A consumer appliance brand wants a robot vacuum and mop that maps a home with a spinning laser scanner, for households that want floors kept clean between proper cleanings. A contract manufacturer will build it. It sells in the middle of the market, so cost matters a great deal, but it must look tidy in a living room.

It works unattended on hard floors and carpet, among dust, hair and damp. It passes under furniture, crosses door thresholds, sweeps along skirting boards, and stops at stairs or when lifted. Owners empty it, refill it and clear hair without tools. No water may drip while it stands in its dock. The brand already has the dock. Processes and suppliers are open.

| Need | Target or limit |
|---|---|
| Volume | 50,000 a year |
| Height | at most 110 mm |
| Body, without soft sweeping parts | within a 390 mm circle |
| Mass, empty | at most 4.2 kg |
| Water and dirt carried | 0.5 kg |
| Dirt capacity | at least 500 ml |
| Water capacity | at least 300 ml |
| Suction at the fan | 2,700 Pa |
| Supply | 14.4 V nominal |
| Everyday cleaning | 25 W average, for 160 minutes |
| Driving speed | at least 0.25 m/s |
| Threshold | 20 mm |
| Sweeping reach past the body | at least 30 mm |
| Dock contacts | facing down, 84 mm between centres, 46 mm behind the nose, 9 to 11 mm above the floor; 24 V, 1 A |
| Safety | IEC 60335-2-2; laser class 1 |

The designer's answer:

## What the limits ask of the drives and the pack

At the mass limit the loaded robot weighs 4.7 kg, or 46 N. I assume that thick carpet drags with 15% of this, 6.9 N. On a 34 mm tyre radius each of two wheels then needs 3.5 N × 0.034 m = 0.12 N m. Everyday cleaning takes 25 W × 2.67 h = 67 Wh. Eight 18650 cells give 14.4 V × 5.2 Ah = 75 Wh.

## Scanner, dirt and water under 110 mm

| Choice | Alternative | Why it loses |
|---|---|---|
| Scanner sunk 22 mm into the deck | Standing on the 77 mm deck | Scanner and guard take 43 mm: 120 mm in all |
| Bin as a rear drawer, with the tank round it | Bin above the roller | Even in a 110 mm robot the ceiling lies only 83 mm up. Lid and filter take 26 mm and the lifted roller hood reaches 47 mm, so 10 mm is left. 500 ml then needs 500 cm², half of the robot's plan, which takes the room of tank and blower |
| Air pump and slit valves | Gravity feed | A full tank's 58 mm of water always presses on the outlets with 0.57 kPa, so the robot drips in its dock. The valves open at 2 kPa |
| Sprung wheel arms | Fixed wheels | With the caster's skid on a 20 mm sill, fixed wheels hang about 8 mm in the air |

The two driven wheels stand near the middle, so the round body turns on the spot. A caster carries the nose. The battery lies crosswise behind it, and the roller lies between the two wheels, just ahead of the bin.

## Keeping the tyres on the floor

Each arm drops 28 degrees, which is 31 mm at the tyre. Its spring pulls with 13.5 N on a 47.4 mm lever, and the tyre stands 62 mm behind the pivot: 13.5 × 47.4 / 62 = 10.3 N. Two springs lift 20.6 N of the empty robot's 37 N. With about 3 N of the brush head on the floor, the tyres still bear more than that as long as the robot's centre of mass lies less than 40 mm ahead of the axle. The arms then stay on their upper stops on a flat floor and the ride height is fixed. How much load the mop cloth takes off the tyres is to be tested.

| Drive | Needed | Rated / peak | Speed |
|---|---|---|---|
| Wheel, 51.3:1 | 0.12 N m | 0.2 / 0.6 N m | 82 rpm |
| Roller, 7.1:1 | 0.04 N m (2 N of drag, assumed) | 0.05 / 0.14 N m | 1,190 rpm |
| Side brush, 31.2:1 | 0.03 N m (0.3 N at the tips, assumed) | 0.04 / 0.12 N m | 176 rpm |

At 0.6 N m the last wheel stage carries 0.6 / 0.012 = 50 N on its teeth. On the 12-tooth pinion that is about 50 / (6.3 × 0.8 × 0.3) = 33 MPa, which acetal bears for short peaks. The tyre's middle lies just inboard of its two 686 bearings. With half the loaded weight, 23 N, on the wheel, the nearer one carries 23 × 10 / 7.5 = 31 N. At peak torque the output gear's 53 N, outboard of both, puts 53 × 13.7 / 7.5 = 97 N on the other. Both loads are small for a 686.

The caster trails by 7 mm, while its thrust face has a radius of only 3.3 mm, so the floor's drag can swing it round.

## Getting over a sill

Ramps of 25 degrees lie under the nose, round the caster and ahead of the mop. The first begins 15 mm above the floor, because the upright bumper comes down to there. This misses the brief: a square step above 15 mm meets the bumper. For the brief's 20 mm, the bumper's lower edge and the ramp must start above that height at the nose, and the chassis edge, the caster's skid and the middle cliff sensor must clear the longer ramp. The bumper then no longer feels obstacles lower than its new edge. A tyre meets a square 20 mm edge 14 mm below its axle and 31 mm ahead of it. Straight on, that asks for a grip of 31 / 14 = 2.2, more than rubber gives, and under half the loaded weight for 23 × 0.031 = 0.7 N m, above the drive's peak. The 1.5 mm tread needs deeper lugs and the drive more torque; whether the tread then hooks over the edge is to be tested.

## Lifting dirt and moving air

The brush head pivots 40 mm ahead of the roller and rests on the floor by its weight. It rises 7.5 degrees, about 5 mm at the roller. A rubber bellows joins it to a fixed frame, so the bin always presses on a foam seal that stands still. Two side brushes, each reaching 88 mm from its axis, feed the roller.

Air passes the bin, mesh, foam and HEPA filter, then a duct to the blower, and leaves by the left grille. A 47 mm impeller at 27,000 rpm has a tip speed of 66 m/s. With an assumed pressure number of 0.55 that gives 1.2 × 66² × 0.55 = 2,900 Pa.

## A drawer that holds water

Tub and tank top are welded ultrasonically all round the water. The latch's well parts the top of the tank. The left half vents through slots in the filler neck, and the right half through the pump's 1.2 mm air hole. That hole is also the tank's only joint to the body, so no water line is parted when the bin comes out.

## Sensing edges, walls and lifting

A knock ahead moves the bumper 4.5 mm straight back and presses two switches; a knock on the flank swings it 0.9 degrees and presses the one on that side. Three cliff sensors look down near the front edge, and a switch at each arm reports a dropped wheel.

## Materials and processes at 50,000 a year

| Pieces | Material | Process, and what it asks |
|---|---|---|
| Chassis, battery hatch | PC-ABS V0 | Injection moulded; flame retardant round the pack; 0.6 degree draft |
| Shell, top plate, bumper, turret guard, housings | PC-ABS | Injection moulded; slides or shut-offs for the side openings |
| Tub, tank top, lid, window | PC | Injection moulded; clear enough to show the filling or pass infrared |
| Wheel arms, covers, wheels | PA6-GF30 | Injection moulded, for stiffness at the gears |
| Gears, caster fork and wheel, latch | Acetal | Injection moulded; a stepped gear has all its teeth in one mould half; two slides form the notches for a side brush |
| Motor pinions | Brass | Turned and hobbed |
| Tyres, brush hubs | TPU | Moulded over wheel and tufts |
| Roller core, brush guard, grilles, mop plate | ABS | Injection moulded |
| Button pad, filler cap, air coupling | Silicone | Pressed |
| Bellows, exhaust elbow | EPDM | Pressed |
| Seals, filter foam, roller blades | Foam, EPDM | Die cut |
| Charging plates; bumper leaf springs | Nickelled brass; stainless spring steel | Stamped |
| Wheel springs; wheel shafts | Spring steel; stainless steel | Coiled; turned and ground |

Motors, blower, scanner, pack, pump, valves, HEPA filter, sensors and speaker are bought.

## Leads, assembly and service

Each electric unit has its own lead and keyed plug, except that a drop switch shares the plug of its wheel motor. The charging plates, roller motor and pump have plug types of their own, since a swap there could do harm. The wheel and roller leads have slack for their moving ends. One short air hose runs from the pump to the bin bay.

Wheel, brush and roller drives are built as modules. They go into the chassis from above, followed by blower, duct, pump, boards and scanner. The bin slides in and the shell closes over them all, then come bumper, battery and hatch. Roller, side brushes and mop go on last.

The roller drops out after two finger latches, the caster pulls out by hand, and the bin slides out at a finger tray. The battery needs four screws. A side brush clips onto the square of its drive, since a screw there would send owners for a screwdriver whenever hair winds round it. Two ridges in its hub snap 0.25 mm deep into notches in the square. The foot of each is at most as stiff as a punch of 1 mm radius on TPU of 30 MPa (assumed): 2 × 1 × 30 / 0.75 × 0.25 = 20 N. With flanks 30 degrees from the pull and a friction of 0.3, the brush lets go at 2 × 20 × 1.06 = 42 N at most, which a hand can pull. Whether the clip holds on carpet is to be tested.

## Check against the brief

| Target | Verdict |
|---|---|
| 50,000 a year | The processes suit it; mould cavities and cycle times to be worked out |
| Height 110 mm | Met: 98 mm |
| 390 mm circle | Met: about 351 mm over the rub strip |
| 4.2 kg empty | Not shown: 3.8 kg is a budget; the parts' masses must be added up |
| 0.5 kg carried | Met on floors and carpet by the wheel drives, which are sized with it. Balance to be tested: the load sits 100 mm behind the axle, so the empty robot's centre of mass must lie at least 0.5 × 100 / 3.8 = 13 mm ahead of it to keep the caster down |
| 500 ml of dirt | Met: about 590 ml before ribs and flap |
| 300 ml of water | Met: about 340 ml by section; filling to be tested |
| 2,700 Pa | Not shown: the blower is rated at just 2,700 Pa; pressure at the fan with a low pack, and at the floor, to be tested |
| 14.4 V | Met: four 3.6 V cells in series |
| 25 W for 160 minutes | Energy met by a new pack, 75 against 67 Wh; whether an aged one counts is to be asked. Average draw to be tested. The blower alone takes 30 W at full suction, and the other drives and the scanner 29 W at their ratings, so this holds only at reduced suction and light load; a power budget must show it |
| 0.25 m/s | Met: 0.29 m/s |
| 20 mm threshold | Missed for square steps above 15 mm until nose, tread and wheel torque change; a 20 mm sill needs a sloped edge, and the climb is to be tested |
| 30 mm of sweeping reach | Met: 54 mm |
| Dock contacts | Met: 84 mm apart, 46 mm behind the nose, 9.7 mm up; charger laid out for 24 V, 1 A |
| Safety | Scanner is class 1; the appliance is to be tested |
| No dripping in the dock | Not shown: valves hold 2 kPa against 0.57 kPa, but air shut in by the pump adds 1.7 kPa when it warms by 5 K. The air line needs a bleed, which isn't in the model yet; to be tested |
| Stairs and lifting | To be tested. The middle sensor looks 35 mm ahead of the caster wheel, 0.12 s at full speed. None looks back, so the controller may reverse only over ground just crossed |
| Care without tools | Met: bin, tank, roller, caster and side brushes come off by hand; the brushes' hold on carpet to be tested |
| Dust, hair and damp | Open: the boards need a coating, and the drives' sealing is to be tested |
| Mid-market cost | Not costed; a price target and a costed parts list are needed before release |

Two more weak spots remain. A full tank carried with its air hole down may lose 1 to 2 ml; the brand must be asked if it may. On one side of the blower's eye the duct leaves only 1.3 mm of sealing width; its floor must widen there to the gasket's 4 mm.

I have not yet put the higher nose, the deeper tread, the stronger wheel drives, the air bleed and the wider duct floor into the model that follows. The first four hold up the release, because without them the robot misses the brief's threshold and may drip in its dock.

design.py (build123d, millimetres) builds the pieces and their assembly, and ends with product, the parts list, where each made piece names the folder of its shop programs. Its other words: bodies: what moves as one, the first standing still; joins: how the copies of a body hold; joints: a tree, each at 0 in the pose drawn; stops: copies that meet at the end of a range; couples: gears, screws, belts and cables; followers: pushed along until they touch; rolls: how it runs on the floor; springs: their two ends; cables: drawn only; order: each copy with the way it comes from, and how far; show: about six seconds of the product at work; along: threaded on before the wire is fixed; bends: pressed aside as the other moves; limbs: a latch, tab or flap that bends as part of its piece; yearly: how many are made in a year; spec: the ratings, loads, sizes and flows of such a product; drives: what moves each axis; tools: tool points with their payload. Part 1 of 4:

FILE: design.py
"""Lidar robot vacuum and mop. It drives toward -x; its left side is -y."""
import math
from functools import cache, partial

from build123d import *


SIDES = (-1, 1)  # left, right
DRAFT = 0.6
LEAN = math.tan(math.radians(DRAFT))
WALL = 2.3

# Body
R = 175
HEIGHT = 98
UNDER, FLOOR = 10, 13  # the chassis plate
RIM_Z, SEAM = 14, 20  # the black band under the shell
SHOULDER, CEILING, DECK, TOP = 72, 71.5, 74.5, 77
RIDGE_R, PLATE_R = 166.5, 160
SHELL_X = 10  # where the shell's side wall begins
NOSE_R, NOSE_TOP = 162, 28  # the chassis wall behind the bumper
STEP_R, LIP_R, LEDGE = 152.2, 157, 72.6  # the shelf, and the bumper's lip that slides on it
RAMP_ANGLE, RAMP_Z, SKID_Z = 25, 15, 4  # ramps under the nose, round the caster and before the mop lift it over a threshold
NUB_ANGLES = (-81, 0, 81)
SHELL_POSTS = [(x, s * y) for x, y in ((-150, 27), (-69.7, 108), (48, 155)) for s in SIDES]
POST_TOP = 62
PLATE_BOSSES = [(-100, 0), (145, 0)] + [(x, s * y) for x, y in ((-100, 102), (-40, 116), (105, 100)) for s in SIDES]
PLATE_BOSS_Z, PLATE_SCREW_Z = 70, 68.4

# Screws for plastics: pilot and clearance holes
PILOT_S, CLEAR_S, HEAD_S = 1.8, 2.4, 4.7  # 2.2 mm
PILOT_L, CLEAR_L, HEAD_L = 2.35, 3.2, 6.2  # 2.9 mm

# Turret and buttons
LIDAR_X = -49.5
TURRET_R, DISC_R, COLLAR_R = 38.4, 34, 40.7
SLOT_Z = (81.5, 89.5)
TURRET_POSTS, TURRET_POST_W = (60, 180, 300), 4.5
DISC_T = 0.5
PAD_X, PAD_SIZE, KEY_Y, KEY_D = -131, (22, 47), 12.5, 16
DISH_W, DISH_DEPTH = 2, 0.5  # the top plate falls toward the pad, whose edge is bevelled
PAD_FLANGE, PAD_SQUEEZE = 1.5, 0.3

# Bumper; angles count from the nose
BUMPER_X, BUMPER_Z, BUMPER_WALL, BUMPER_TRAVEL = 4, 18, 2.8, 4.5
BUMPER_SWING, SWING_X = 0.9, -160  # a knock on the flank swings it about its guide ribs and closes the switch on that side
GUIDE_Y, GUIDE_W, GUIDE_END = 19, 2.2, -157
WINDOW_ANGLE, WINDOW_Z, WINDOW_T = 79.5, (28, 54), 1.6
DROP_ANGLE, DROP_Z, WITNESS_ANGLE = 73.7, 21.5, 25
RUB_ANGLE, RUB_Z, RUB_DEPTH, RUB_PROUD = 72.5, (19.7, 26.2), 1.2, 0.6
STRIP_Z, STRIP_FLANGE = 10.2, 12.2
STRIP_SCREW_R, STRIP_SCREW_ANGLES = 170.2, (-70, -42, -9, 9, 42, 70)
STRIP_BOSS_Z = 29.5
APERTURE_Y, APERTURE_Z, APERTURE_W = 28, (38, 52), 22  # the openings behind the window
PEG_X, PEG_W, PEG_Y, FORK_Y = -14, 3, 164.4, 168.6
BUMP_ANGLE, BUMP_R, BUMP_Z, BUMP_FINGER = 36, 158, 31, 8.9  # the two bump switches, pressed to 5.25 from their holes
KNOCK_R = 168.55  # the ribs under the switches that take a knock from the bumper
LEAF_T, LEAF_W, LEAF_BEND_R, LEAF_Y, LEAF_Z = 0.25, 8, 1.5, 40, 31
LEAF_RUNS, LEAF_TURNS, LEAF_FOOT, LEAF_HOLE = (14, 27, 4), (4, -50), (10, 9), 5.5
LEAF_RISE, LEAF_ROOT_R = 4, 2.2  # the arm's lower edge, and the round corner where it leaves the foot

# Grilles
GRILLE_ANGLE, GRILLE_W, GRILLE_H, GRILLE_R = 117.2, 62, 28, (172.3, 174.7)
VENT_PITCH, VENT_SIZE, VENT_SPAN, VENT_ROWS = (7.6, 4.7), (5.8, 1.9), (-24.4, 8.2), 5

# Wheel modules. Arm coordinates: from the axle, x to the rear, y up, z outboard.
AXLE_X, TYRE_R, TYRE_W, RIM_R = 10, 34, 19, 30.5
ARM_Y, ARM_DEPTH, ARM_COVER_T = 127, 13.6, 2.4
WHEEL_STAGES = [(0.5, 12, 32), (0.5, 12, 34), (0.6, 14, 38), (0.8, 12, 30)]  # module, pinion, wheel: 51.3 to 1
WHEEL_AXES = [-sum(m * (a + b) / 2 for m, a, b in WHEEL_STAGES[k:]) for k in range(4)]  # the motor, then three pins
WHEEL_GEAR_Z = [((2.5, 5.5), (5.5, 9.0)), ((5.9, 8.9), (8.9, 13.1)), ((9.3, 13.0), (2.5, 9.3))]  # each gear's wheel and pinion
ARM_PIVOT, ARM_DROP = (-62, -17), 28  # 31 mm at the tyre
ARM_SCREWS = [(-38.5, -11), (-38.5, 11), (18.2, 0)]
HORN_EYE, HORN_FINGER, HORN_R, EYE_D = (-64, 30.5), (-67.5, 26), 3.1, 2.6
WHEEL_BEARING_Z = (-10.5, -3)
SHAFT_D, SHAFT_FLAT, SHAFT_Z, KNURL_D = 6.003, 2.3, (-15.8, 2, 8.8), 7  # the journal is ground to k5 for its 686 bearings
SHAFT_FLAT_END, SHAFT_THREAD = -10.6, 8
HOUSING_X, HOUSING_Y, HOUSING_ROOF = (-63.3, -22.2, 35.6), (87.5, 103, 147.5), 52.5
HOUSING_TOWERS, TOWER_Z = [(-67.8, 94), (40.2, 134.8), (-10, 152)], 20
SPRING_EYE, SPRING_Y = (29, 62), ARM_Y + ARM_DEPTH + ARM_COVER_T / 2
WHEEL_SPRING, HOOK_SEAT = (8.6, 0.8), 0.6  # outside and wire; from the middle of an eye to the middle of the wire that is hooked in it
DROP_SWITCH = (-30, 130.5, 55.5)  # the dropped arm presses its lever to 5.2 from its holes
MOTOR_SCREW_PITCH = {"wheel": 17, "roller": 16, "side": 16}
MOTOR_SHAFT = {"wheel": 2, "roller": 2.3, "side": 2}
PINION_W, BOND_GAP, SHIFT, BEARING_TIGHT = 3.5, 0.03, 0.3, 0.06
PIN_D, PIN_FLOOR = 2, 1.1  # the gears' pins stand in blind holes
PIN_TIGHT, PIN_SLIP, PIN_RUN = PIN_D - 0.012, PIN_D + 0.04, PIN_D + 0.1  # holes for a pin

# Caster: a thin stem in a long bush, so that the floor's drag on the trailing wheel swings it round
CASTER_X, CASTER_TRAIL, CASTER_R, CASTER_W, CASTER_AXLE = -134.5, 7, 12, 16, 22
WELL_R, WELL_Z, BUSH_TOP, FORK_R, THRUST_R = 21, 33, 52, 19, 3.3
STEM_D, STEM_HEAD, STEM_Z, STEM_GROOVE = 4, (7, 1.5), (26.5, BUSH_TOP + 3), (2.5, BUSH_TOP + 0.1, BUSH_TOP + 1.6)
BUSH_R, BUSH_LAND = STEM_D / 2 + 0.1, 8  # the bore has draft below its land
CLIP_D, CLIP_H, CLIP_GAP = (3.2, 4.8), 1.4, 2

# Side brushes; their drives are. Case coordinates: from the brush's axis, x toward the middle gear.
BRUSH_AT, BRUSH_REACH, BRUSH_ANGLES, HUB_R = (-95, 104), 88, (23.5, 19), 11.5
TUFT_Z, TUFT_ROOT, TUFT_TIP_W, TUFT_RAKE = 3.2, (22, 33), 12, 12  # raked so that the floor bends each tip up by 10
SIDE_STAGES = [(0.5, 10, 52), (0.5, 10, 60)]  # 31.2 to 1
SIDE_TURN, SIDE_EARS = 233, [(-21.5, 0), (36.5, 0)]
SIDE_CASE_TOP, SIDE_COVER_TOP, SIDE_EAR_Z, BRUSH_SQUARE, BRUSH_TOP = 25.5, 27.5, 23.5, 5, 9
NOTCH_X, NOTCH_Z, NOTCH_SIZE, NOTCH_FLANK, RIDGE_GAP = 2.14, 6.7, (2.9, 1.95), 60, 0.08  # the brush's ridges bite 0.25 into the square, and let go at 42 N

# Brush head. Gear case coordinates: from the roller's axis, x forward, y up, z outboard.
ROLLER_X, ROLLER_R, ROLLER_END, BLADE_END, CORE_R = 26, 19, 79, 70, 10.5
HOOD_R, HOOD_Z, HOOD_Y = 20.5, 5.5, (-93.2, 80)
HEAD_PIVOT, HEAD_DROP, HEAD_LIFT, SADDLE_Y, CAP_SCREW, REST_W = (-14, 24), 2, 7.5, 93.6, (-7.5, 96.8), 12
THROAT_X, THROAT_SIZE, THROAT_Z = 49.6, (76, 16), 28
FRAME_X, FRAME_Y, FRAME_Z = (54.2, 56), 48.5, 15.5  # the fixed frame between the bellows and the bin
FOLD_DEPTH, FOLD_T, FOLD_FLANGE = 6.5, 0.85, 0.9
ROLLER_STAGES = [(0.5, 12, 36), (0.6, 16, 22), (0.6, 22, 38)]  # through an idler, 7.1 to 1
ROLLER_TRAIN_ANGLE, GEAR_CASE_TOP, GEAR_COVER_TOP, ROLLER_HEX = 48, 11.2, 13.2, 6.8
GUARD_Z, LATCH_Y, LATCH_W, LUG_Z, GUARD_BITE = 3, 60, 10, 8, 0.8
CLASP_X, CLASP_Z, CLASP_T, CLASP_GAP = (49.3, 53.3), (1.8, 19), 1.8, 2.4  # the guard's two finger latches
HEX_LEAD, IDLER_Z, IDLER_BUSH = 1.3, (6.65, 10.65), 4
SCRAPER_X, SCRAPER_SIZE = 42.5, (148, 5, 1.5)
BLADE_T, GROOVE_DEPTH = 1.5, 1.8

# Air path
FAN_AT, FAN_Z, FAN_EARS, FAN_EAR_Z = (-28, -49), (30, 48), [(-21, -10.5), (-57, -76)], 36
FAN_OUTLET_X, FAN_OUTLET_Y, FAN_OUTLET_Z = -9, (-86, -72), (31, 46.5)
IMPELLER_D, FAN_RPM = 47, 27000  # 66 m/s at the tips, which gives 2900 Pa at a pressure number of 0.55
DUCT_Z, DUCT_TOP, DUCT_X, DUCT_EARS = 49, 66.3, 55.4, [(-9.5, -12.5), (49.5, -141)]
PORT_X, PORT_W, PORT_Z, ELBOW_TOP = FRAME_X[1], 68, (55.3, 62), DUCT_Z + 0.6
SEAL_T, SEAL_W, INLET_SEAL_W = 4.5, 4, 5  # the foam round the bin's outlet and inlet, which the bin squeezes by a quarter
CHAMBER_X, CHAMBER_Y = (55, 87.8), 116

# Bin and tank
BIN_X, BIN_Y, BIN_Z, BIN_SEAM, BIN_TOP, BIN_CORNER, BIN_WALL = 59.3, 131, FLOOR + 0.1, 45, 66, 8, 2.2
TANK_WALL, BIN_PULL, BIN_LEAD = 2.4, 150, 1.5
BIN_PLAY, BIN_HEADROOM = 0.8, 0.6  # room at each side, and to push it past home until the latch has risen; room above
WELD_LIP, WELD_BEAD = (1, 1.5), (0.4, 0.4)  # width and height of the tank's tongue, and of the energy director on it
BIN_SHOULDER = [(BIN_X, 77.4), (91, 116), (91, BIN_Y)]
SOLE_X, SOLE_Y, SOLE_R, SOLE_Z = 66, 100, 164, 6
SOLE_CORNER = (19.4, 25)
MOP_Z, MOP_TOP, MOP_NOSE, CLOTH_T = 3.2, 9.4, 2.5, 4  # the mop plate presses the cloth by 0.8
MOP_ARM_X, MOP_RIB_X, MOP_RIB_Z, MOP_BITE, COLLAR_D = (90, 112), (102, 114), 7.9, 0.6, (8.6, 6.6)
DUST_X, DUST_Y, DUST_CORNER = 149, 75.8, 12
INLET_SIZE, INLET_Z, TAPE_X, TAPE_SIZE = (72, 15), 29.5, (88, 137), (16, 140, 0.8)
LID_HINGE, LID_SWING, KNUCKLE_R, KNUCKLE_Y, LID_PIN_Y, LID_PIN_HOLE = (61.5, 48.2), 96, 2.2, (61, 70.5), 63, 1.94
LID_FOOT, LID_LAND_X, GRIP_X = BIN_SEAM + 1, 66.5, 124
CATCH_Z, CATCH_W, CATCH_BITE, CATCH_BEND = 60, 12, 0.8, 5.5  # the lid's catch, which a finger bends back with 6 N
ALCOVE_X, ALCOVE_Y = 140, 10
FILTER_X, FILTER_Y, FILTER_Z, FILTER_GAP, FILTER_WALL, FILTER_KEY = 102, 52, (40, 54.5), 0.6, 1.5, 3.5
LATCH_BOX, LATCH_BOX_Z, LATCH_TRAVEL = (154.6, 163.6, 15), (50, 62.7), 3
HOOK_Y, HOOK_TOP, HOOK_X, SCOOP_Y, LATCH_WALL, LATCH_PLAY = 8, BIN_TOP + 2.6, 157.4, 12, 1.5, 0.1
LATCH_WELL, LATCH_SCREWS, LATCH_SPRING = (152.5, 170.8, 24), [(160, -20.5), (160, 20.5)], (5.6, 0.5)
FILLER_AT, FILLER_D, FILLER_TAB, FILLER_FLANGE_Z, FILLER_SLOT = (122, -97), 16, 18, BIN_TOP - 3.8, 2
DRIPS, AIR_PORT, VALVE_D = [(108, -88), (108, 88)], (122.5, 61), 5
AIR_HOLE, AIR_HOLE_D = (AIR_PORT[0], AIR_PORT[1] + 1.5), 1.2  # under the tank's roof, within the coupling's cup; too fine for air and water to pass each other
PUMP_AT, PUMP_EAR, PUMP_Z, SPEAKER_ANGLE, SPEAKER_R = (66, 116), 14, 28, 115, 158
HOSE_X, HOSE_D, COUPLING_X = (74, 84.6), (2, 4), 87.3

# Battery, boards and sensors
BAY_X, BAY_Y, BAY_Z, BAY_WALL = (-107, -68), 70, 51.3, 3
PACK = (37, 134, 37)  # eight 18650 cells
HATCH_SCREWS = [(x, s * 46) for x in (BAY_X[0] - 4.8, BAY_X[1] + 4.8) for s in SIDES]
HATCH_T, HATCH_EAR_Z, HATCH_RIB_Z = 2.3, 14.4, 18.5
CONTACT_AT, CONTACT_SIZE, CONTACT_T, CONTACT_Z, CONTACT_FLANGE = (-129, 42), (20, 18), 0.5, (9.7, 19), 8.5
CONTACT_BEND_R, CONTACT_HOLE = 0.5, 13.7
TAB_X, TAB_SIZE = 7.4, (2.8, 7)  # for a 2.8 by 0.5 flat receptacle, DIN 46247
SWITCH_T, SWITCH_HOLE, PILOT_SWITCH, SWITCH_PEG = 5.8, 3.25, 1.6, 1.95
LEVER_HINGE, LEVER_LENGTH, LEVER_ANGLE, LEVER_TRAVEL = (5.2, -5), 12, 17, 18.6
LEAD_FORK, PACK_SOCKET, PACK_NOSE, CONNECTOR_EAR = (10, 98.8), (-80, 49), (8, 12, 9), (11.5, 3.2)
CLIFF_SEATS = [(-60.5, 153, 0), (0, 162.5, 2.7), (60.5, 153, 0)]  # angle, radius, rise; the middle one is 35 ahead of the caster
CLIFF_SIZE, CLIFF_EAR = (7, 16, 12), (10.8, 19.5)
RANGE_SEATS = [(-142.5, -52, 180), (-142.5, 52, 180), (-75, 124, 90)]  # two look ahead, and one at the wall on the right
RANGE_Z, RANGE_SIZE, RANGE_PEG = 44, (8, 16, 7), (0, -4.6)
LIDAR_EARS, LIDAR_EAR_Z, LIDAR_MOTOR_Y = [(44, 0), (-31, -31), (-31, 31)], (67, 69), 47
LIDAR_PULLEYS, BELT_Z, BELT_T = (27, 4), 64, 1.5
BOARD_T, BOARD_HOLE, MAIN_CORNER = 1.6, 2.7, 11
MAIN_AT, MAIN_SIZE, MAIN_HOLES = (-116, 0, 58), (54, 156), [(x, s * y) for x, y in ((-16.5, 14), (11, 60)) for s in SIDES]
KEYS_AT, KEYS_SIZE, KEYS_HOLES = (PAD_X, 0, 66), (24, 64), [(0, -27), (0, 27)]
FRONT_AT, FRONT_SIZE, FRONT_HOLES = (-149.5, 0, 41.5), (19, 38), [(3, -12.5), (3, 12.5)]
RECEIVER_X, RECEIVER_PITCH, SHADE_Z, SHADE_T = -6, 11, 7.8, 1.3
SHADE_FINS = [((-4, 5.5), (-15.4, 10.2)), ((-15.4, 10.2), (-15.4, 2.1)), ((-4, 15.2), (-15.4, 21))]  # the middle receiver sees 11 degrees to each side, the others one side each
# Side-entry sockets on the main board: the middle of the mouth, and the way that it faces
SOCKETS = {"lidar": (27, -42, 0), "fan": (27, -55, 0), "left wheel": (27, -69.8, 0), "right wheel": (27, 63.5, 0), "battery": (18, 36, 90), "keys": (12, 16, 180),
           "front": (-27, 0, 180), "nose cliff": (-27, -11.5, 180), "left range": (-27, -41, 180), "right range": (-27, 41, 180),
           "left plate": (-27, -49, 180), "right plate": (-27, 49, 180), "left bump": (-21.5, -72.5, -135), "right bump": (-21.5, 72.5, 135),
           "left cliff": (-12, -78, -90), "right cliff": (-12, 78, 90), "left brush": (2.4, -78, -90), "right brush": (2.4, 78, 90),
           "wall": (-4.8, 78, 90), "roller": (9.7, 78, 90), "pump": (16.8, 78, 90), "speaker": (23.4, 78, 90)}
KEYS_SOCKET, FRONT_SOCKET = (11, 16), (0, 0)


# ---------------------------------------------------------------- places worked out from the sizes

def polar(radius, angle, centre=(0, 0)):
    return centre[0] + radius * math.cos(math.radians(angle)), centre[1] + radius * math.sin(math.radians(angle))


def from_nose(radius, angle):
    return polar(radius, 180 + angle)


def turn(point, angle, centre=(0, 0)):
    x, y = point[0] - centre[0], point[1] - centre[1]
    return polar(math.hypot(x, y), math.degrees(math.atan2(y, x)) + angle, centre)


def skin(z):
    """The radius of the side wall at a height."""
    return R - (z - SEAM) * LEAN


def centres(module, pinion, wheel):
    return module * (pinion + wheel) / 2


def side_case_point(side, point):
    x, y = turn(point, SIDE_TURN)
    return BRUSH_AT[0] + x, side * (BRUSH_AT[1] + y)


SIDE_GEAR = (centres(*SIDE_STAGES[1]), 0)
SIDE_MOTOR_ANGLE = 20 * 360 / SIDE_STAGES[0][2]  # on the twentieth tooth gap
SIDE_MOTOR = polar(centres(*SIDE_STAGES[0]), SIDE_MOTOR_ANGLE, SIDE_GEAR)
ROLLER_AXES = [polar(sum(centres(*stage) for stage in ROLLER_STAGES[k:]), ROLLER_TRAIN_ANGLE) for k in range(3)]  # motor, gear, idler
HOOD_SCREWS = [polar(25, angle) for angle in (100, 145)]
GEAR_CASE_SCREWS = [turn(point, ROLLER_TRAIN_ANGLE) for point in ((18.5, -11.5), (18.5, 11.5))]
PIVOT_X, PIVOT_Z = AXLE_X + ARM_PIVOT[0], TYRE_R + ARM_PIVOT[1]
HORN_STOP = turn(HORN_EYE, -ARM_DROP, ARM_PIVOT)[0] + HORN_R
STRIP_SCREWS = [from_nose(STRIP_SCREW_R, angle) for angle in STRIP_SCREW_ANGLES]
SPEAKER_EARS = [turn((SPEAKER_R - 10, s * 8), 180 - SPEAKER_ANGLE) for s in SIDES]
PUMP_EARS = [polar(PUMP_EAR, angle, PUMP_AT) for angle in (45, 225)]
CONTACT_SCREWS = [(CONTACT_AT[0], s * CONTACT_AT[1] + k * CONTACT_HOLE) for s in SIDES for k in SIDES]
SWING_SLIDE = FORK_Y * math.sin(math.radians(BUMPER_SWING))  # the bumper goes back so far as it swings, since its far peg stays on its stop
RAMP_RUN = 1 / math.tan(math.radians(RAMP_ANGLE))  # length for each millimetre of rise
ROOF_Z, PLUG_Z = BAY_Z + BAY_WALL, MAIN_AT[2] + BOARD_T + 3
CONNECTOR_SCREWS = [(PACK_SOCKET[0], PACK_SOCKET[1] + s * CONNECTOR_EAR[0]) for s in SIDES]
LATCH_X, LATCH_FLOOR, LATCH_ROOF = sum(LATCH_BOX[:2]) / 2, LATCH_BOX_Z[0] - LATCH_TRAVEL, LATCH_BOX_Z[1] - 1.8
SOLE_RAMP_Z = UNDER + 0.3  # where the ramp under the bin begins
REST_Z = FLOOR + (ROLLER_X + REST_W / 2 - HEAD_PIVOT[0]) * math.sin(math.radians(HEAD_DROP))  # under the head's lugs


# ---------------------------------------------------------------- sketches

def rect(x0, x1, y0, y1, radius=0):
    with BuildSketch() as sketch:
        with Locations(((x0 + x1) / 2, (y0 + y1) / 2)):
            if radius:
                RectangleRounded(abs(x1 - x0), abs(y1 - y0), radius)
            else:
                Rectangle(abs(x1 - x0), abs(y1 - y0))
    return sketch.sketch


def centred(width, height, radius=0, at=(0, 0)):
    return rect(at[0] - width / 2, at[0] + width / 2, at[1] - height / 2, at[1] + height / 2, radius)


def outline(*corners):
    """A polygon; a third number rounds that corner."""
    points = [corner[:2] for corner in corners]
    area = sum(a[0] * b[1] - b[0] * a[1] for a, b in zip(points, points[1:] + points[:1]))
    with BuildSketch() as sketch:
        Polygon(*(points if area > 0 else points[::-1]), align=None)
        for x, y, radius in (corner for corner in corners if len(corner) > 2 and corner[2]):
            fillet(sketch.vertices().sort_by_distance((x, y, 0))[0], radius)
    return sketch.sketch


def both_sides(*corners):
    """A polygon from its right half."""
    return outline(*corners, *((c[0], -c[1], *c[2:]) for c in corners[::-1]))


def discs(diameter, *places):
    with BuildSketch() as sketch:
        with Locations(*(places or [(0, 0)])):
            Circle(diameter / 2)
    return sketch.sketch


def octagons(across_flats, *places):
    with BuildSketch() as sketch:
        with Locations(*places):
            RegularPolygon(across_flats / 2, 8, major_radius=False, rotation=22.5)
    return sketch.sketch


def hull(a, ra, b, rb):
    """Two circles and the tangents between them."""
    way = math.degrees(math.atan2(b[1] - a[1], b[0] - a[0]))
    half = math.degrees(math.acos((ra - rb) / math.dist(a, b)))
    with BuildSketch() as sketch:
        with BuildLine():
            ThreePointArc(polar(ra, way + half, a), polar(ra, way + 180, a), polar(ra, way - half, a))
            Line(polar(ra, way - half, a), polar(rb, way - half, b))
            ThreePointArc(polar(rb, way - half, b), polar(rb, way, b), polar(rb, way + half, b))
            Line(polar(rb, way + half, b), polar(ra, way + half, a))
        make_face()
    return sketch.sketch


def hexagon(across_flats):
    return outline(*(polar(across_flats / math.sqrt(3), 60 * k) for k in range(6)))


def grown(sketch, amount):
    return Sketch([Face(face.outer_wire().offset_2d(amount, kind=Kind.INTERSECTION)) for face in sketch.faces()])


def merged(sketches):
    first, *rest = sketches
    return first + rest if rest else first


def softened(sketch, radius):
    """Rounds the sharp corners of a sketch."""
    faces = []
    for face in sketch.faces():
        edges = face.outer_wire().order_edges()
        sharp = [a @ 1 for a, b in zip(edges, edges[1:] + edges[:1]) if (a % 1).get_angle(b % 0) > 20]
        faces.append(face.fillet_2d(radius, [v for v in face.vertices() if any((Vector(v) - p).length < 1e-4 for p in sharp)]))
    return Sketch(faces)


def teeth(module, count, shift=0.0, backlash=0.06, gap_first=False):
    """An involute gear of 20 degrees, with a tooth (or a gap) on +x."""
    pitch, pressure = module * count / 2, math.radians(20)
    base, tip, root = pitch * math.cos(pressure), pitch + module * (1 + shift), pitch - module * (1.25 - shift)

    def half(radius):
        roll = math.acos(min(base / radius, 1))
        thickness = module * (math.pi / 2 + 2 * shift * math.tan(pressure)) - backlash
        return math.degrees(thickness / (2 * pitch) + math.tan(pressure) - pressure - math.tan(roll) + roll)

    start = max(base, root)
    flank = (start, (start + tip) / 2, tip)
    edges = []
    for k in range(count):
        mid = (k + 0.5 * gap_first) * 360 / count
        rise, fall = [polar(r, mid - half(r)) for r in flank], [polar(r, mid + half(r)) for r in flank[::-1]]
        edges += [Edge.make_three_point_arc(*rise), Edge.make_line(rise[2], fall[0]), Edge.make_three_point_arc(*fall)]
        gap = [fall[2], polar(root, mid + half(start)), polar(root, mid + 360 / count - half(start)), polar(start, mid + 360 / count - half(start))]
        edges += [Edge.make_line(p, q) for p, q in zip(gap, gap[1:]) if math.dist(p, q) > 1e-6]
    return Sketch([Face(Wire(edges))])


def strip(start, heading, runs, turns, radius, thickness):
    """The section of a bent strip: straight runs of its middle line, with a bend between each two."""
    middle, point, left, right = radius + thickness / 2, start, [], []
    for run, bend in zip(runs, (*turns, 0)):
        end = polar(run, heading, point)
        hub = polar(middle, heading + math.copysign(90, bend), end)
        for edges, side in ((left, 90), (right, -90)):
            p, q = polar(thickness / 2, heading + side, point), polar(thickness / 2, heading + side, end)
            edges.append(Edge.make_line(p, q))
            if bend:
                edges.append(Edge.make_three_point_arc(q, turn(q, bend / 2, hub), turn(q, bend, hub)))
        point, heading = turn(end, bend, hub), heading + bend
    face = Face(Wire([*left, Edge.make_line(left[-1] @ 1, right[-1] @ 1), *right[::-1], Edge.make_line(right[0] @ 0, left[0] @ 0)]))
    return Sketch([face if face.normal_at().Z > 0 else -face])


# ---------------------------------------------------------------- features

ALONG_X = Plane.YZ  # sketches in y and z; heights are x
ALONG_Y = Plane.XZ  # sketches in x and z; heights are -y


def prism(sketch, z0, z1, draft=DRAFT, on=Plane.XY):
    """A sketch drawn out from height z0 to z1, narrowing by the draft on the way."""
    solids = []
    for face in sketch.faces():
        solid = Solid.extrude(face.moved(Pos(0, 0, z0)), (0, 0, z1 - z0))
        if draft:
            walls = [f for f in solid.faces() if abs(f.normal_at().Z) < 0.5]
            solid = solid.draft(walls, Plane((0, 0, z0), z_dir=(0, 0, z1 - z0)), draft)
        solids.append(solid.moved(on.location))
    return Part(solids)


def pad(sketch, z0, z1, draft=DRAFT, on=Plane.XY):
    add(prism(sketch, z0, z1, draft, on))


def pocket(sketch, z0, z1, draft=DRAFT, on=Plane.XY):
    add(prism(sketch, z0, z1, draft, on), mode=Mode.SUBTRACT)


def holes(diameter, places, z0, z1, on=Plane.XY):
    pocket(discs(diameter, *places), z0, z1, 0, on)


def ring(section):
    """A section of (radius, z) corners, or a sketch of one, revolved about z."""
    sketch = outline(*section) if isinstance(section, list) else section
    with BuildPart() as body:
        revolve(Plane.XZ * sketch, Axis.Z)
    return body.part


def turned(section, places=((0, 0),), mode=Mode.ADD):
    body = ring(section)
    with Locations(*places):
        add(body, mode=mode)


def boss(places, z0, z1, diameter=4.4, pilot=PILOT_S, depth=7, taper=0.0, shape=discs):
    """Screw bosses from z0 to their seat at z1, then their pilot holes."""
    return prism(shape(diameter + 2 * LEAN * abs(z1 - z0), *places), z0, z1), prism(discs(pilot, *places), z1, z1 - math.copysign(depth, z1 - z0), taper)


def pillar(places, foot, top):
    """Tall screw bosses, then their pilot holes and the cores from below."""
    spread = 2 * LEAN * (top - foot)
    return prism(octagons(6.6 + spread, *places), foot + 2, top), prism(discs(PILOT_S, *places), top, top - 8, 0), prism(octagons(3.6 + spread, *places), foot, top - 9.5)


def stand(*features):
    """Adds each feature's body, then cuts its hollows."""
    add([body for body, *_ in features])
    add([hollow for _, *hollows in features for hollow in hollows], mode=Mode.SUBTRACT)


def bosses(*sizes, **more):
    stand(boss(*sizes, **more))


def mirrored(piece):
    with BuildPart() as other:
        add(piece)
        mirror(about=Plane.XZ, mode=Mode.REPLACE)
    return other.part


# ---------------------------------------------------------------- chassis and covers

def bin_plan(grow=0.0):
    """The bin seen from above, running on past the rim."""
    plan = both_sides(*BIN_SHOULDER, (R + 30, BIN_Y))
    return grown(plan, grow) if grow else plan


def sole_plan(grow=0.0):
    """The bin's sole, likewise."""
    plan = both_sides((SOLE_X, SOLE_Y - SOLE_CORNER[1]), (SOLE_X + SOLE_CORNER[0], SOLE_Y), (R + 30, SOLE_Y))
    return grown(plan, grow) if grow else plan


def leaf_section():
    return strip((-LEAF_HOLE, -LEAF_FOOT[1] / 2), 90, LEAF_RUNS, LEAF_TURNS, LEAF_BEND_R, LEAF_T)


def leaf_x():
    """Where the leaf spring's screw stands so that its knee touches the bumper."""
    wall = skin(LEAF_Z + LEAF_RISE + LEAF_W) - BUMPER_WALL
    points = [edge @ (k / 20) for edge in leaf_section().edges() for k in range(21)]
    return max(-math.sqrt(wall**2 - (LEAF_Y + p.Y) ** 2) - p.X for p in points)


def bump_switch_frame(side):
    return Location((*from_nose(BUMP_R, -side * BUMP_ANGLE), 0), 180 - side * BUMP_ANGLE)


def cliff_frame(angle, radius, rise):
    """The right sensor is turned round, so that its ear too points to the nose."""
    return Location((*from_nose(radius, angle), rise), angle + 180 * (angle <= 0))


def range_frame(x, y, heading):
    return Location((x, y, 0), heading)


def hatch_plan(grow=0.0):
    ears = [hull((x + math.copysign(6, sum(BAY_X) / 2 - x), y), 4.6 + grow, (x, y), 4.6 + grow) for x, y in HATCH_SCREWS]
    return rect(BAY_X[0] - grow, BAY_X[1] + grow, -BAY_Y - grow, BAY_Y + grow, 2 + grow), merged(ears)


def bay_plan(wall=0.0):
    """The bin's bay at its floor, where the bin is narrower by its draft."""
    return bin_plan(BIN_PLAY - (BIN_SEAM - FLOOR) * LEAN + wall)


@cache
def make_chassis():
    inside = NOSE_R - WALL
    with BuildPart() as chassis:
        # The rear dish, which shows as the black band, and the smaller dish behind the bumper
        turned([(0, UNDER), (167, UNDER), (skin(RIM_Z), RIM_Z), (R, SEAM), (0, SEAM)])
        room = ring([(0, FLOOR), (166.4, FLOOR), (R - 2.5, 15.5), (R - 2.4, SEAM), (0, SEAM)])
        add(room - prism(rect(-R, SHELL_X + 2.5, inside, R + 9) + rect(-R, SHELL_X + 2.5, -inside, -R - 9), FLOOR, SEAM), mode=Mode.SUBTRACT)
        pocket(outline((-R - 9, 0), (SHELL_X + 0.15, 0), (SHELL_X, RIM_Z), (SHELL_X + 0.2, NOSE_TOP), (-R - 9, NOSE_TOP)), -R - 9, R + 9, 0, ALONG_Y)
        nose = ring([(0, UNDER), (NOSE_R - 2 * RAMP_RUN, UNDER), (NOSE_R - 0.03, UNDER + 2), (NOSE_R, RIM_Z), (NOSE_R - 0.15, NOSE_TOP), (inside, NOSE_TOP), (inside - 0.17, FLOOR), (0, FLOOR)])
        add(nose & prism(outline((-R, 0), (SHELL_X + 1, 0), (SHELL_X + 1, SEAM), (SHELL_X - 0.2, SEAM), (SHELL_X - 0.35, NOSE_TOP + 1), (-R, NOSE_TOP + 1)), -R, R, 0, ALONG_Y))

        # Bin bay with its two ledges, and the exhaust chamber behind the left grille
        within = ring([(0, FLOOR), (169, FLOOR), (R - 1.5, 15), (R - 1.5, SEAM), (172, SEAM), (171.4, 69.5), (168, CEILING), (0, CEILING)])
        chamber = rect(CHAMBER_X[0], CHAMBER_X[1] + 2.4, -CHAMBER_Y, -R) - rect(CHAMBER_X[0] + 2.4, CHAMBER_X[1], -CHAMBER_Y - 2.4, -R)
        props = [prism(Rot(0, 0, s * (180 - GRILLE_ANGLE)) * rect(166.5, R - 1, s * -26.5, s * -28.5), FLOOR, SEAM + 6) for s in SIDES]
        port_y, port_z = AIR_PORT
        alcove = rect(COUPLING_X - 2.4, BIN_SHOULDER[1][0], port_y - 7, port_y + 7)
        add([wall & within for wall in (prism(chamber, FLOOR, DUCT_Z), prism(bay_plan(2.8), FLOOR, CEILING - 0.2), prism(alcove, FLOOR, CEILING - 0.2), *props)])
        pocket(bay_plan(), FLOOR, CEILING, -DRAFT)
        pocket(sole_plan(BIN_PLAY), UNDER, FLOOR, 0)
        lead_in = ring([(169 - 2 * BIN_LEAD, FLOOR), (169, FLOOR - BIN_LEAD), (169, UNDER), (R + 9, UNDER), (R + 9, FLOOR)])
        add(lead_in & prism(bay_plan(), UNDER, FLOOR, 0), mode=Mode.SUBTRACT)
        add([prism(rect(BIN_X - 5, BIN_X + 2, -44, 44), CEILING, FLOOR), prism(rect(COUPLING_X - 0.2, 93, port_y - 4.5, port_y + 4.5), CEILING, FLOOR),
             prism(rect(80, 93, port_y - 3.5, port_y + 3.5), CEILING, port_z - 3.3)], mode=Mode.SUBTRACT)
        # Two slots for the inlet frame
        add([prism(rect(FRAME_X[0] - 2.4, FRAME_X[1] + 1.5, s * (FRAME_Y - 3), s * (FRAME_Y + 2.4)), RIM_Z, DUCT_Z - 6)
             - prism(rect(FRAME_X[0] - 0.1, FRAME_X[1] + 0.1, 0, s * (FRAME_Y + 0.2)), FRAME_Z, DUCT_Z, -DRAFT) for s in SIDES])

        # Openings for wheels, brush head, side brushes, contacts and cliff sensors
        openings = [rect(-0.5, 56, -94.5, 94.5, 2)]
        for side in SIDES:
            openings += [rect(-24.5, 47, side * 105.5, side * 127.5, 2), rect(-48, 33.3, side * 126, side * 145, 2),
                         discs(12, (BRUSH_AT[0], side * BRUSH_AT[1])),
                         centred(CONTACT_SIZE[0] + 0.5, CONTACT_SIZE[1] + 0.5, at=(CONTACT_AT[0], side * CONTACT_AT[1]))]
        cliff_plan = centred(CLIFF_SIZE[0] + 0.4, CLIFF_SIZE[1] + 0.4, 1)
        openings += [cliff_frame(angle, radius, 0) * cliff_plan for angle, radius, _ in CLIFF_SEATS]
        reliefs = [prism(rect(PIVOT_X - 3, PIVOT_X + 5, s * (HOUSING_Y[0] + WALL), s * (HOUSING_Y[2] - WALL)), FLOOR, FLOOR - 0.6, 0) for s in SIDES]
        add([prism(merged(openings), UNDER, FLOOR + 1, 0), *reliefs], mode=Mode.SUBTRACT)
        # Notches in the nose for the middle cliff sensor, its ear and the bumper's guide ribs
        _, nose_r, rise = CLIFF_SEATS[1]
        add([prism(Pos(-nose_r, 0) * cliff_plan, RIM_Z, NOSE_TOP, -DRAFT), prism(rect(-R, 4 - nose_r, 0, -CLIFF_EAR[0] - 3.1), CLIFF_EAR[1] + rise, NOSE_TOP, -DRAFT),
             *(prism(centred(8, GUIDE_W + 0.4, at=(SWING_X - 1, s * GUIDE_Y)), BUMPER_Z - 0.5, NOSE_TOP, -DRAFT) for s in SIDES)], mode=Mode.SUBTRACT)

        # Battery bay, hatch screws, caster well and the shell's posts, all open below
        bay, ears = hatch_plan()
        caster, skid = Pos(CASTER_X, 0), (UNDER - SKID_Z) * RAMP_RUN
        front = CASTER_X - WELL_R - 2
        ramps = prism(outline((front, UNDER), (front + skid, SKID_Z), (CASTER_X + 2, SKID_Z), (CASTER_X + 2 + skid, UNDER)), -R, R, 0, ALONG_Y)
        end_ribs = [prism(rect(x - 0.9, x + 0.9, s * (PACK[1] / 2 - 0.1), s * (BAY_Y + 1)), BAY_Z, 15) for x in (-96, -79) for s in SIDES]
        add([prism(hatch_plan(BAY_WALL)[0], FLOOR, ROOF_Z), prism(hatch_plan(2)[1], FLOOR, 16.6), prism(octagons(6.2, *HATCH_SCREWS), 16.6, 24.5),
             prism(discs(2 * WELL_R + 5.6, (CASTER_X, 0)), UNDER, SKID_Z) & ramps,
             caster * ring([(0, FLOOR), (WELL_R + 2.8, FLOOR), (WELL_R + 2.5, WELL_Z + WALL), (4.9, WELL_Z + WALL), (4.6, BUSH_TOP), (0, BUSH_TOP)]),
             prism(octagons(11, *SHELL_POSTS), FLOOR, POST_TOP)])
        add([prism(bay, UNDER, BAY_Z) - end_ribs, prism(ears, UNDER, HATCH_EAR_Z, 0.9), prism(discs(PILOT_L, *HATCH_SCREWS), HATCH_EAR_Z, 23, 0),
             prism(centred(PACK_NOSE[0] + 2.4, PACK_NOSE[1] + 2.4, 1, PACK_SOCKET), BAY_Z, ROOF_Z, 0),
             caster * ring([(0, SKID_Z), (WELL_R + 0.07, SKID_Z), (WELL_R - 0.3, WELL_Z), (BUSH_R + 0.5, WELL_Z), (BUSH_R + 0.1, WELL_Z + 1),
                            (BUSH_R, BUSH_TOP - BUSH_LAND), (BUSH_R, BUSH_TOP), (0, BUSH_TOP)]),
             prism(octagons(7.4, *SHELL_POSTS), UNDER, POST_TOP - 2.5), prism(discs(CLEAR_L, *SHELL_POSTS), POST_TOP - 2.5, POST_TOP, 0)], mode=Mode.SUBTRACT)

        # Ribs, the wall before the brush head, and the saddles for its trunnions
        x, z = HEAD_PIVOT
        ribs = [rect(BAY_X[1] + 2, -2, y - 0.9, y + 0.9) for y in (-24, 12, 36, 60)] + [rect(at - 0.9, at + 0.9, -24, 60) for at in (-52, -35)]
        saddles = [prism(rect(x - 5, CAP_SCREW[0], s * SADDLE_Y, s * (SADDLE_Y + 3.2)), FLOOR, z + 2.2)
                   - prism(hull((x, z), 2.1, (x, z + 5), 2.2), -R, R, 0, ALONG_Y) for s in SIDES]
        add([prism(merged([*ribs, rect(-3.6, -0.9, -86, 78)]), FLOOR, 22.5), *saddles])

        # Ribs that shut in the wheel arms' pins and take the bumper's knocks, and a fork that keeps two leads off the head
        keepers = [centred(2.4, 4, at=(PIVOT_X, s * y)) for y in (HOUSING_Y[0] - 2.3, HOUSING_Y[2] + 2.3) for s in SIDES]
        knock_ribs = [Rot(0, 0, 180 + s * BUMP_ANGLE) * rect(NOSE_R - 1, KNOCK_R, -1.2, 1.2) for s in SIDES]
        add([prism(merged(keepers), FLOOR, PIVOT_Z + 3), prism(merged(knock_ribs), RIM_Z, NOSE_TOP - 1),
             prism(centred(3.4, 7.8, at=LEAD_FORK), FLOOR, 68) - prism(centred(6, 4, at=LEAD_FORK), 68, 62.4)])

        # Bump switch seats, fences that keep the leaf springs from turning, and the forks that guide the bumper
        seats = []
        for side in SIDES:
            frame, screw_y, leaf = bump_switch_frame(side), side * SWITCH_HOLE, Pos(leaf_x(), side * LEAF_Y)
            slot = rect(PEG_X, PEG_X + PEG_W + 2 * SWING_SLIDE + 0.1, side * (NOSE_R - 0.1), side * R)
            fork = rect(PEG_X - 4, PEG_X + PEG_W + 2 * SWING_SLIDE + 4, side * 160, side * FORK_Y, 1) - slot
            seats += [(prism(frame * (centred(5.2, 4.6, at=(0.3, screw_y)) + centred(4.8, 2.7, at=(0.6, -screw_y))), FLOOR, BUMP_Z),
                       prism(frame * discs(PILOT_SWITCH, (0, screw_y)), BUMP_Z, BUMP_Z - 7, 0)),
                      (prism(frame * discs(SWITCH_PEG, (0, -screw_y)), BUMP_Z, BUMP_Z + 3, 0),),
                      (prism(leaf * rect(4.25, 6.5, -4.5, 4.5), FLOOR, LEAF_Z + 2),), (prism(leaf * rect(1.4, 5, -1, 1), FLOOR, LEAF_Z),),
                      (prism(fork, STRIP_FLANGE + 0.2, RIM_Z + 1, 0),)]
        # Seats for the cliff and distance sensors
        seats += [boss([tuple((cliff_frame(*seat) * Pos(0, CLIFF_EAR[0])).position)[:2]], RIM_Z if seat[2] else FLOOR, CLIFF_EAR[1] + seat[2], shape=octagons) for seat in CLIFF_SEATS]
        for seat in RANGE_SEATS:
            frame = range_frame(*seat)
            seats += [(prism(frame * (octagons(5, (0, 0)) + centred(2.9, 5.2, at=(0, RANGE_PEG[1] + 1.1))), FLOOR, RANGE_Z), prism(frame * discs(PILOT_S), RANGE_Z, RANGE_Z - 7, 0)),
                      (prism(frame * discs(SWITCH_PEG, RANGE_PEG), RANGE_Z, RANGE_Z + 1.6, 0),)]

        # Eight-sided posts for the modules
        post = partial(boss, shape=octagons)
        stand(*seats,
              post([(x, s * y) for x, y in HOUSING_TOWERS for s in SIDES], FLOOR, TOWER_Z, 5.8, PILOT_L, 8.2),
              post([side_case_point(s, ear) for ear in SIDE_EARS for s in SIDES], FLOOR, SIDE_EAR_Z, depth=9),
              post(CONNECTOR_SCREWS, ROOF_Z, ROOF_Z + CONNECTOR_EAR[1], depth=5.4),
              post(CONTACT_SCREWS, FLOOR, CONTACT_Z[1]),
              post([(leaf_x(), s * LEAF_Y) for s in SIDES], FLOOR, LEAF_Z, depth=16),
              post([(CAP_SCREW[0], s * CAP_SCREW[1]) for s in SIDES], FLOOR, z + 2.2, depth=12),
              post(SPEAKER_EARS, FLOOR, SEAM),
              post(PUMP_EARS, FLOOR, PUMP_Z, depth=12),
              post([(LIDAR_X + x, y) for x, y in LIDAR_EARS[1:]], ROOF_Z, LIDAR_EAR_Z[0], depth=12),
              post([(MAIN_AT[0] + x, y) for x, y in MAIN_HOLES[2:]], ROOF_Z, MAIN_AT[2], depth=5.8),
              post([(FRONT_AT[0] + x, y) for x, y in FRONT_HOLES], WELL_Z + WALL, FRONT_AT[2], depth=7.2),
              pillar([(MAIN_AT[0] + x, y) for x, y in MAIN_HOLES[:2]], WELL_Z, MAIN_AT[2]),
              pillar([(LIDAR_X + LIDAR_EARS[0][0], 0)], UNDER, LIDAR_EAR_Z[0]),
              pillar(DUCT_EARS, UNDER, DUCT_Z), pillar(FAN_EARS, UNDER, FAN_EAR_Z))
    return chassis.part


def shoulder(lower, inner):
    """The section of the side wall from its lower edge over the bevel to the ridge; inner closes it."""
    with BuildSketch() as section:
        with BuildLine():
            Line((skin(lower), lower), (skin(SHOULDER), SHOULDER))
            ThreePointArc((skin(SHOULDER), SHOULDER), (171.5, 75.2), (RIDGE_R + 1, TOP))
            Polyline((RIDGE_R + 1, TOP), (RIDGE_R, TOP), *inner, (skin(lower), lower))
        make_face()
    return section.sketch


def bin_opening():
    side = BIN_Y + BIN_PLAY - 0.2
    return prism(both_sides((BIN_TOP + BIN_HEADROOM, side, BIN_CORNER), (0, side + BIN_TOP * LEAN)), 100, R + 40, 0, Plane((0, 0, 0), x_dir=(0, 0, 1), z_dir=(1, 0, 0)))


def grille_plane(side):
    """The grille's own frame: x along the wall to the rear, z outward."""
    out = (*polar(1, side * (180 - GRILLE_ANGLE)), 0)
    return Plane((0, 0, SEAM + GRILLE_H / 2), x_dir=(side * out[1], -side * out[0], 0), z_dir=out)


def grille_opening(side):
    top, low, half = -side * (GRILLE_H / 2 + 0.1), side * GRILLE_H, GRILLE_W / 2 + 0.1
    return prism(outline((-half, top), (half, top), (half + 0.45, low), (-half - 0.45, low)), 165, R + 60, 0, grille_plane(side))


def nose_opening():
    return prism(rect(-R - 40, RANGE_SEATS[2][0] + APERTURE_W / 2, -R - 40, R + 40), 0, APERTURE_Z[1])


@cache
def make_upper_shell():
    inside = NOSE_R - 2.8
    with BuildPart() as shell:
        # The rear half: side wall, bevel, ridge and deck
        turned(shoulder(SEAM, [(RIDGE_R - 0.5, DECK), (0, DECK), (0, SEAM)]))
        room = ring([(0, SEAM), (R - 2.4, SEAM), (skin(70.5) - 2.4, 70.5), (168, SHOULDER + 1), (165, SHOULDER + 1), (163, CEILING), (0, CEILING)])
        add(room - [prism(rect(-R, SHELL_X + 2.9, s * (inside - 0.5), s * (R + 9)), SHOULDER + 1, SEAM) for s in SIDES], mode=Mode.SUBTRACT)
        pocket(rect(-R - 9, SHELL_X + 0.6, -R - 9, R + 9), TOP, SEAM)
        # The front half: deck, shelf and skirt behind the bumper
        nose = ring([(0, DECK), (STEP_R, DECK), (STEP_R, LEDGE), (NOSE_R - 0.45, LEDGE), (NOSE_R, NOSE_TOP + 0.1), (inside, NOSE_TOP + 0.1),
                     (inside - 0.45, LEDGE - 2.2), (STEP_R - 2.2, LEDGE - 2.2), (STEP_R - 2.2, CEILING), (0, CEILING)])
        add(nose & prism(rect(-R, SHELL_X + 2, -R, R), TOP, SEAM))
        add([bin_opening(), nose_opening(), *(grille_opening(side) for side in SIDES)], mode=Mode.SUBTRACT)
        pad(merged([Rot(0, 0, angle) * rect(PLATE_R + 0.2, RIDGE_R - 0.2, -3, 3, 1) for angle in NUB_ANGLES]), DECK, TOP - 0.4, 5)

        # Under the deck: guides for the bin, its catch with two rails that hold the latch down on the way, ribs, bosses
        pad(merged([rect(76, 140, s * 83, s * 84.5) for s in SIDES]), CEILING, BIN_TOP + BIN_HEADROOM)
        catch = rect(LATCH_BOX[1], LATCH_BOX[1] + 2, -SCOOP_Y, SCOOP_Y) + [rect(LATCH_BOX[1], R - 2, s * (HOOK_Y - 2), s * HOOK_Y) for s in SIDES]
        pad(catch, SHOULDER + 1, BIN_TOP + BIN_HEADROOM)
        ribs = [rect(62, 160, y - 0.7, y + 0.7) for y in (-45, -15, 15, 45)] + [rect(x - 0.7, x + 0.7, -83.5, 83.5) for x in (80, 108, 136)]
        pad(merged(ribs), CEILING, 68.5)
        stand(boss(SHELL_POSTS, CEILING, POST_TOP, 6.2, PILOT_L, 9),
              boss([(KEYS_AT[0] + x, y) for x, y in KEYS_HOLES], CEILING, KEYS_AT[2] + BOARD_T, depth=5.8),
              (prism(discs(8.6, *PLATE_BOSSES), CEILING, PLATE_SCREW_Z), prism(discs(5.2, *PLATE_BOSSES), DECK, PLATE_BOSS_Z),
               prism(discs(CLEAR_S, *PLATE_BOSSES), PLATE_SCREW_Z, PLATE_BOSS_Z, 0)))
        reliefs = [centred(30, 31, 3, (AXLE_X + 1, s * (ARM_Y - 10.5))) for s in SIDES] + [discs(6, (LIDAR_X + x, y)) for x, y in LIDAR_EARS]
        pocket(merged(reliefs), CEILING, SHOULDER + 0.9, 0)
        pocket(discs(2 * COLLAR_R + 0.6, (LIDAR_X, 0)) + discs(13, (PAD_X, -KEY_Y), (PAD_X, KEY_Y)), CEILING, DECK, 0)
    return shell.part


def pad_plan(grow=0.0):
    reach = (PAD_SIZE[1] - PAD_SIZE[0]) / 2
    return hull((0, -reach), PAD_SIZE[0] / 2 + grow, (0, reach), PAD_SIZE[0] / 2 + grow)

def make_top_plate():
    with BuildPart() as plate:
        turned([(0, DECK), (PLATE_R, DECK), (PLATE_R, TOP - 0.6), (PLATE_R - 1.2, TOP), (0, TOP)])
        turned([(0, DECK), (COLLAR_R + 0.25, DECK), (COLLAR_R + 0.25, TOP - 0.5), (COLLAR_R + 0.9, TOP), (0, TOP)], [(LIDAR_X, 0)], Mode.SUBTRACT)
        pocket(Pos(PAD_X, 0) * pad_plan(0.2), DECK, TOP, 0)
        pocket(Pos(PAD_X, 0) * pad_plan(DISH_W), TOP, TOP - DISH_DEPTH, 70)
        pocket(Pos(PAD_X, 0) * pad_plan(2.8), DECK, DECK + PAD_FLANGE - PAD_SQUEEZE, 0)
        bosses(PLATE_BOSSES, DECK, PLATE_BOSS_Z, 4.6, depth=5.5)
    return plate.part


def make_button_pad():
    keys, top = [(0, s * KEY_Y) for s in SIDES], TOP - DECK
    with BuildPart() as buttons:
        pad(pad_plan(2.5), 0, PAD_FLANGE, 0)
        pad(pad_plan(), PAD_FLANGE, top - DISH_DEPTH, 0)
        pad(pad_plan(), top - DISH_DEPTH, top, 50)
        turned([(KEY_D / 2 - 0.4, top), (KEY_D / 2, top - 0.4), (KEY_D / 2 + 0.4, top)], keys, Mode.SUBTRACT)
        turned([(0, top), (KEY_D / 2 - 0.9, top), (KEY_D / 2 - 1.4, top + 0.3), (0, top + 0.3)], keys)
        # A thin web round each key, and the stem that reaches its switch
        turned([(4, 0), (KEY_D / 2 + 1, 0), (KEY_D / 2 + 0.5, 1.4), (4.5, 1.4)], keys, Mode.SUBTRACT)
        pad(discs(4.5, *keys), 0, -1.4, 2)
    return buttons.part


def turret_slot(angle):
    """The steel that forms one of the three scanning slots, between two posts."""
    low, high = SLOT_Z
    band = prism(discs(2 * TURRET_R + 30), low, high, 0)
    radius, posts = (high - low) / 2 - 0.3, []
    for post in TURRET_POSTS:
        half = TURRET_POST_W / 2
        waist = rect(-half - radius, half + radius, low, high) - [rect(s * half, s * 30, low, high, radius) for s in SIDES]
        posts.append(Rot(0, 0, post) * prism(waist, 0, TURRET_R + 20, 0, ALONG_X))
    return next(part for part in (band - posts).solids() if part.is_inside((*polar(TURRET_R, angle), sum(SLOT_Z) / 2)))


def make_turret_guard():
    base, inner = LIDAR_EAR_Z[1], TURRET_R - 2.2
    with BuildPart() as guard:
        turned([(TURRET_R, base), (COLLAR_R, base), (COLLAR_R - 0.1, TOP - 0.3), (TURRET_R + 0.3, TOP + 0.2, 0.6), (TURRET_R, HEIGHT - 3.4, 2), (DISC_R + 0.9, HEIGHT, 1),
                (DISC_R + 0.1, HEIGHT), (DISC_R + 0.1, HEIGHT - DISC_T), (0, HEIGHT - DISC_T), (0, HEIGHT - 2.5), (DISC_R, HEIGHT - 2.5), (inner, HEIGHT - 4.4),
                (inner + 0.3, TOP - 1), (TURRET_R - 0.1, TOP - 2.6)])
        add([turret_slot(post + 60) for post in TURRET_POSTS], mode=Mode.SUBTRACT)
        pad(merged([hull((x * 0.95, y * 0.95), 3.2, (x, y), 3.2) for x, y in LIDAR_EARS]) - discs(2 * TURRET_R + 2), base, base + 1.8, 0)
        holes(CLEAR_S, LIDAR_EARS, base, base + 2)
    return guard.part


def make_turret_disc():
    with BuildPart() as disc:
        pad(discs(2 * DISC_R), 0, DISC_T, 0)
    return disc.part


def vents():
    """Five rows of slots, each row half a pitch on from the last."""
    slots = []
    for row in range(VENT_ROWS):
        y = (row - VENT_ROWS // 2) * VENT_PITCH[1]
        for k in range(-2, 3):
            x = sum(VENT_SPAN) / 2 + (k + 0.5 * (row % 2)) * VENT_PITCH[0]
            for middle in (x, x - 5 * VENT_PITCH[0]):
                x0, x1 = max(middle - VENT_SIZE[0] / 2, VENT_SPAN[0]), min(middle + VENT_SIZE[0] / 2, VENT_SPAN[1])
                if x1 - x0 > 1.5:
                    slot = rect(x0, x1, y - VENT_SIZE[1] / 2, y + VENT_SIZE[1] / 2).face()
                    slots.append(Sketch([slot.chamfer_2d(0.35, 0.35, slot.vertices())]))
    return merged(slots)


def make_grille():
    inner, outer = GRILLE_R
    with BuildPart() as grille:
        panel = (discs(2 * outer) - discs(2 * inner)) & rect(-GRILLE_W / 2, GRILLE_W / 2, 0, R)
        tabs = (discs(2 * inner) - discs(2 * inner - 2.6)) & merged([rect(s * (GRILLE_W / 2 - 1.8), s * (GRILLE_W / 2 + 2), 0, R) for s in SIDES])
        pad(panel, -GRILLE_H / 2, GRILLE_H / 2, 0, ALONG_Y)
        pad(tabs, -GRILLE_H / 2 + 3, GRILLE_H / 2 - 3, 0, ALONG_Y)
        pocket(vents(), inner - 5, outer + 1, 0)
    return grille.part


def make_battery_hatch():
    plate, ears = hatch_plan(-0.25)
    with BuildPart() as hatch:
        pad(plate + ears, UNDER, UNDER + HATCH_T, 0)
        # A rib along each long edge, under the pack's round corners
        pad((plate - rect(BAY_X[0] + 2.25, BAY_X[1] - 2.25, -R, R)) & rect(-R, 0, 3 - BAY_Y, BAY_Y - 3), UNDER + HATCH_T, HATCH_RIB_Z)
        pad(ears - rect(BAY_X[0] + 2, BAY_X[1] - 2, -R, R), UNDER + HATCH_T, HATCH_EAR_Z, 0)
        holes(HEAD_L, HATCH_SCREWS, UNDER, HATCH_EAR_Z - 1.8)
        holes(CLEAR_L, HATCH_SCREWS, HATCH_EAR_Z - 1.8, HATCH_EAR_Z)
    return hatch.part


def make_battery_pad():
    with BuildPart() as cushion:
        pad(centred(18, 110), 0, 3, 0)  # the pack squeezes it to 2
    return cushion.part


def contact_runs():
    """The flats of a charging plate: flange, leg, face."""
    bend = CONTACT_BEND_R + CONTACT_T
    return CONTACT_FLANGE - CONTACT_BEND_R, CONTACT_Z[1] + CONTACT_T - CONTACT_Z[0] - 2 * bend, CONTACT_SIZE[1] - 2 * bend


def tab_cuts():
    """What is cut from a charging plate's flange at each side of its tab: x from and to."""
    return [(TAB_X - TAB_SIZE[0] / 2 - 1.6, TAB_X - TAB_SIZE[0] / 2), (TAB_X + TAB_SIZE[0] / 2, CONTACT_SIZE[0] / 2 + 1)]


def make_charging_plate():
    flange, leg, face = contact_runs()
    start = (-CONTACT_SIZE[1] / 2 - CONTACT_FLANGE, CONTACT_Z[1] + CONTACT_T / 2 - CONTACT_Z[0])
    with BuildPart() as plate:
        section = strip(start, 0, (flange, leg, face, leg, flange), (-90, 90, 90, -90), CONTACT_BEND_R, CONTACT_T)
        pad(section, -CONTACT_SIZE[0] / 2, CONTACT_SIZE[0] / 2, 0, ALONG_X)
        holes(CLEAR_S, [(0, s * CONTACT_HOLE) for s in SIDES], 5, 15)
        pocket(merged([rect(x0, x1, -start[0] - TAB_SIZE[1], -start[0]) for x0, x1 in tab_cuts()]), 5, 15, 0)
    return plate.part


# ---------------------------------------------------------------- bumper

def skin_band(depth, proud, z0, z1):
    return ring([(skin(z0) - depth, z0), (skin(z0) + proud, z0), (skin(z1) + proud, z1), (skin(z1) - depth, z1)])


def ahead_of(angle):
    return -R * math.cos(math.radians(angle))


def window_shape(grow=0.0):
    """The window seen from the side, drawn through the whole body."""
    end, step, (low, high) = ahead_of(WINDOW_ANGLE) + grow, ahead_of(DROP_ANGLE) - grow, WINDOW_Z
    side = outline((-R - 9, low - grow), (step, low - grow), (step, DROP_Z - grow, 0.8), (end, DROP_Z - grow, 0.8), (end, high + grow, 0.8), (-R - 9, high + grow))
    return prism(side, -R - 9, R + 9, 0, ALONG_Y)


def rub_shape(grow=0.0):
    return prism(rect(-R - 9, ahead_of(RUB_ANGLE) + grow, RUB_Z[0] - grow, RUB_Z[1] + grow, 1), -R - 9, R + 9, 0, ALONG_Y)
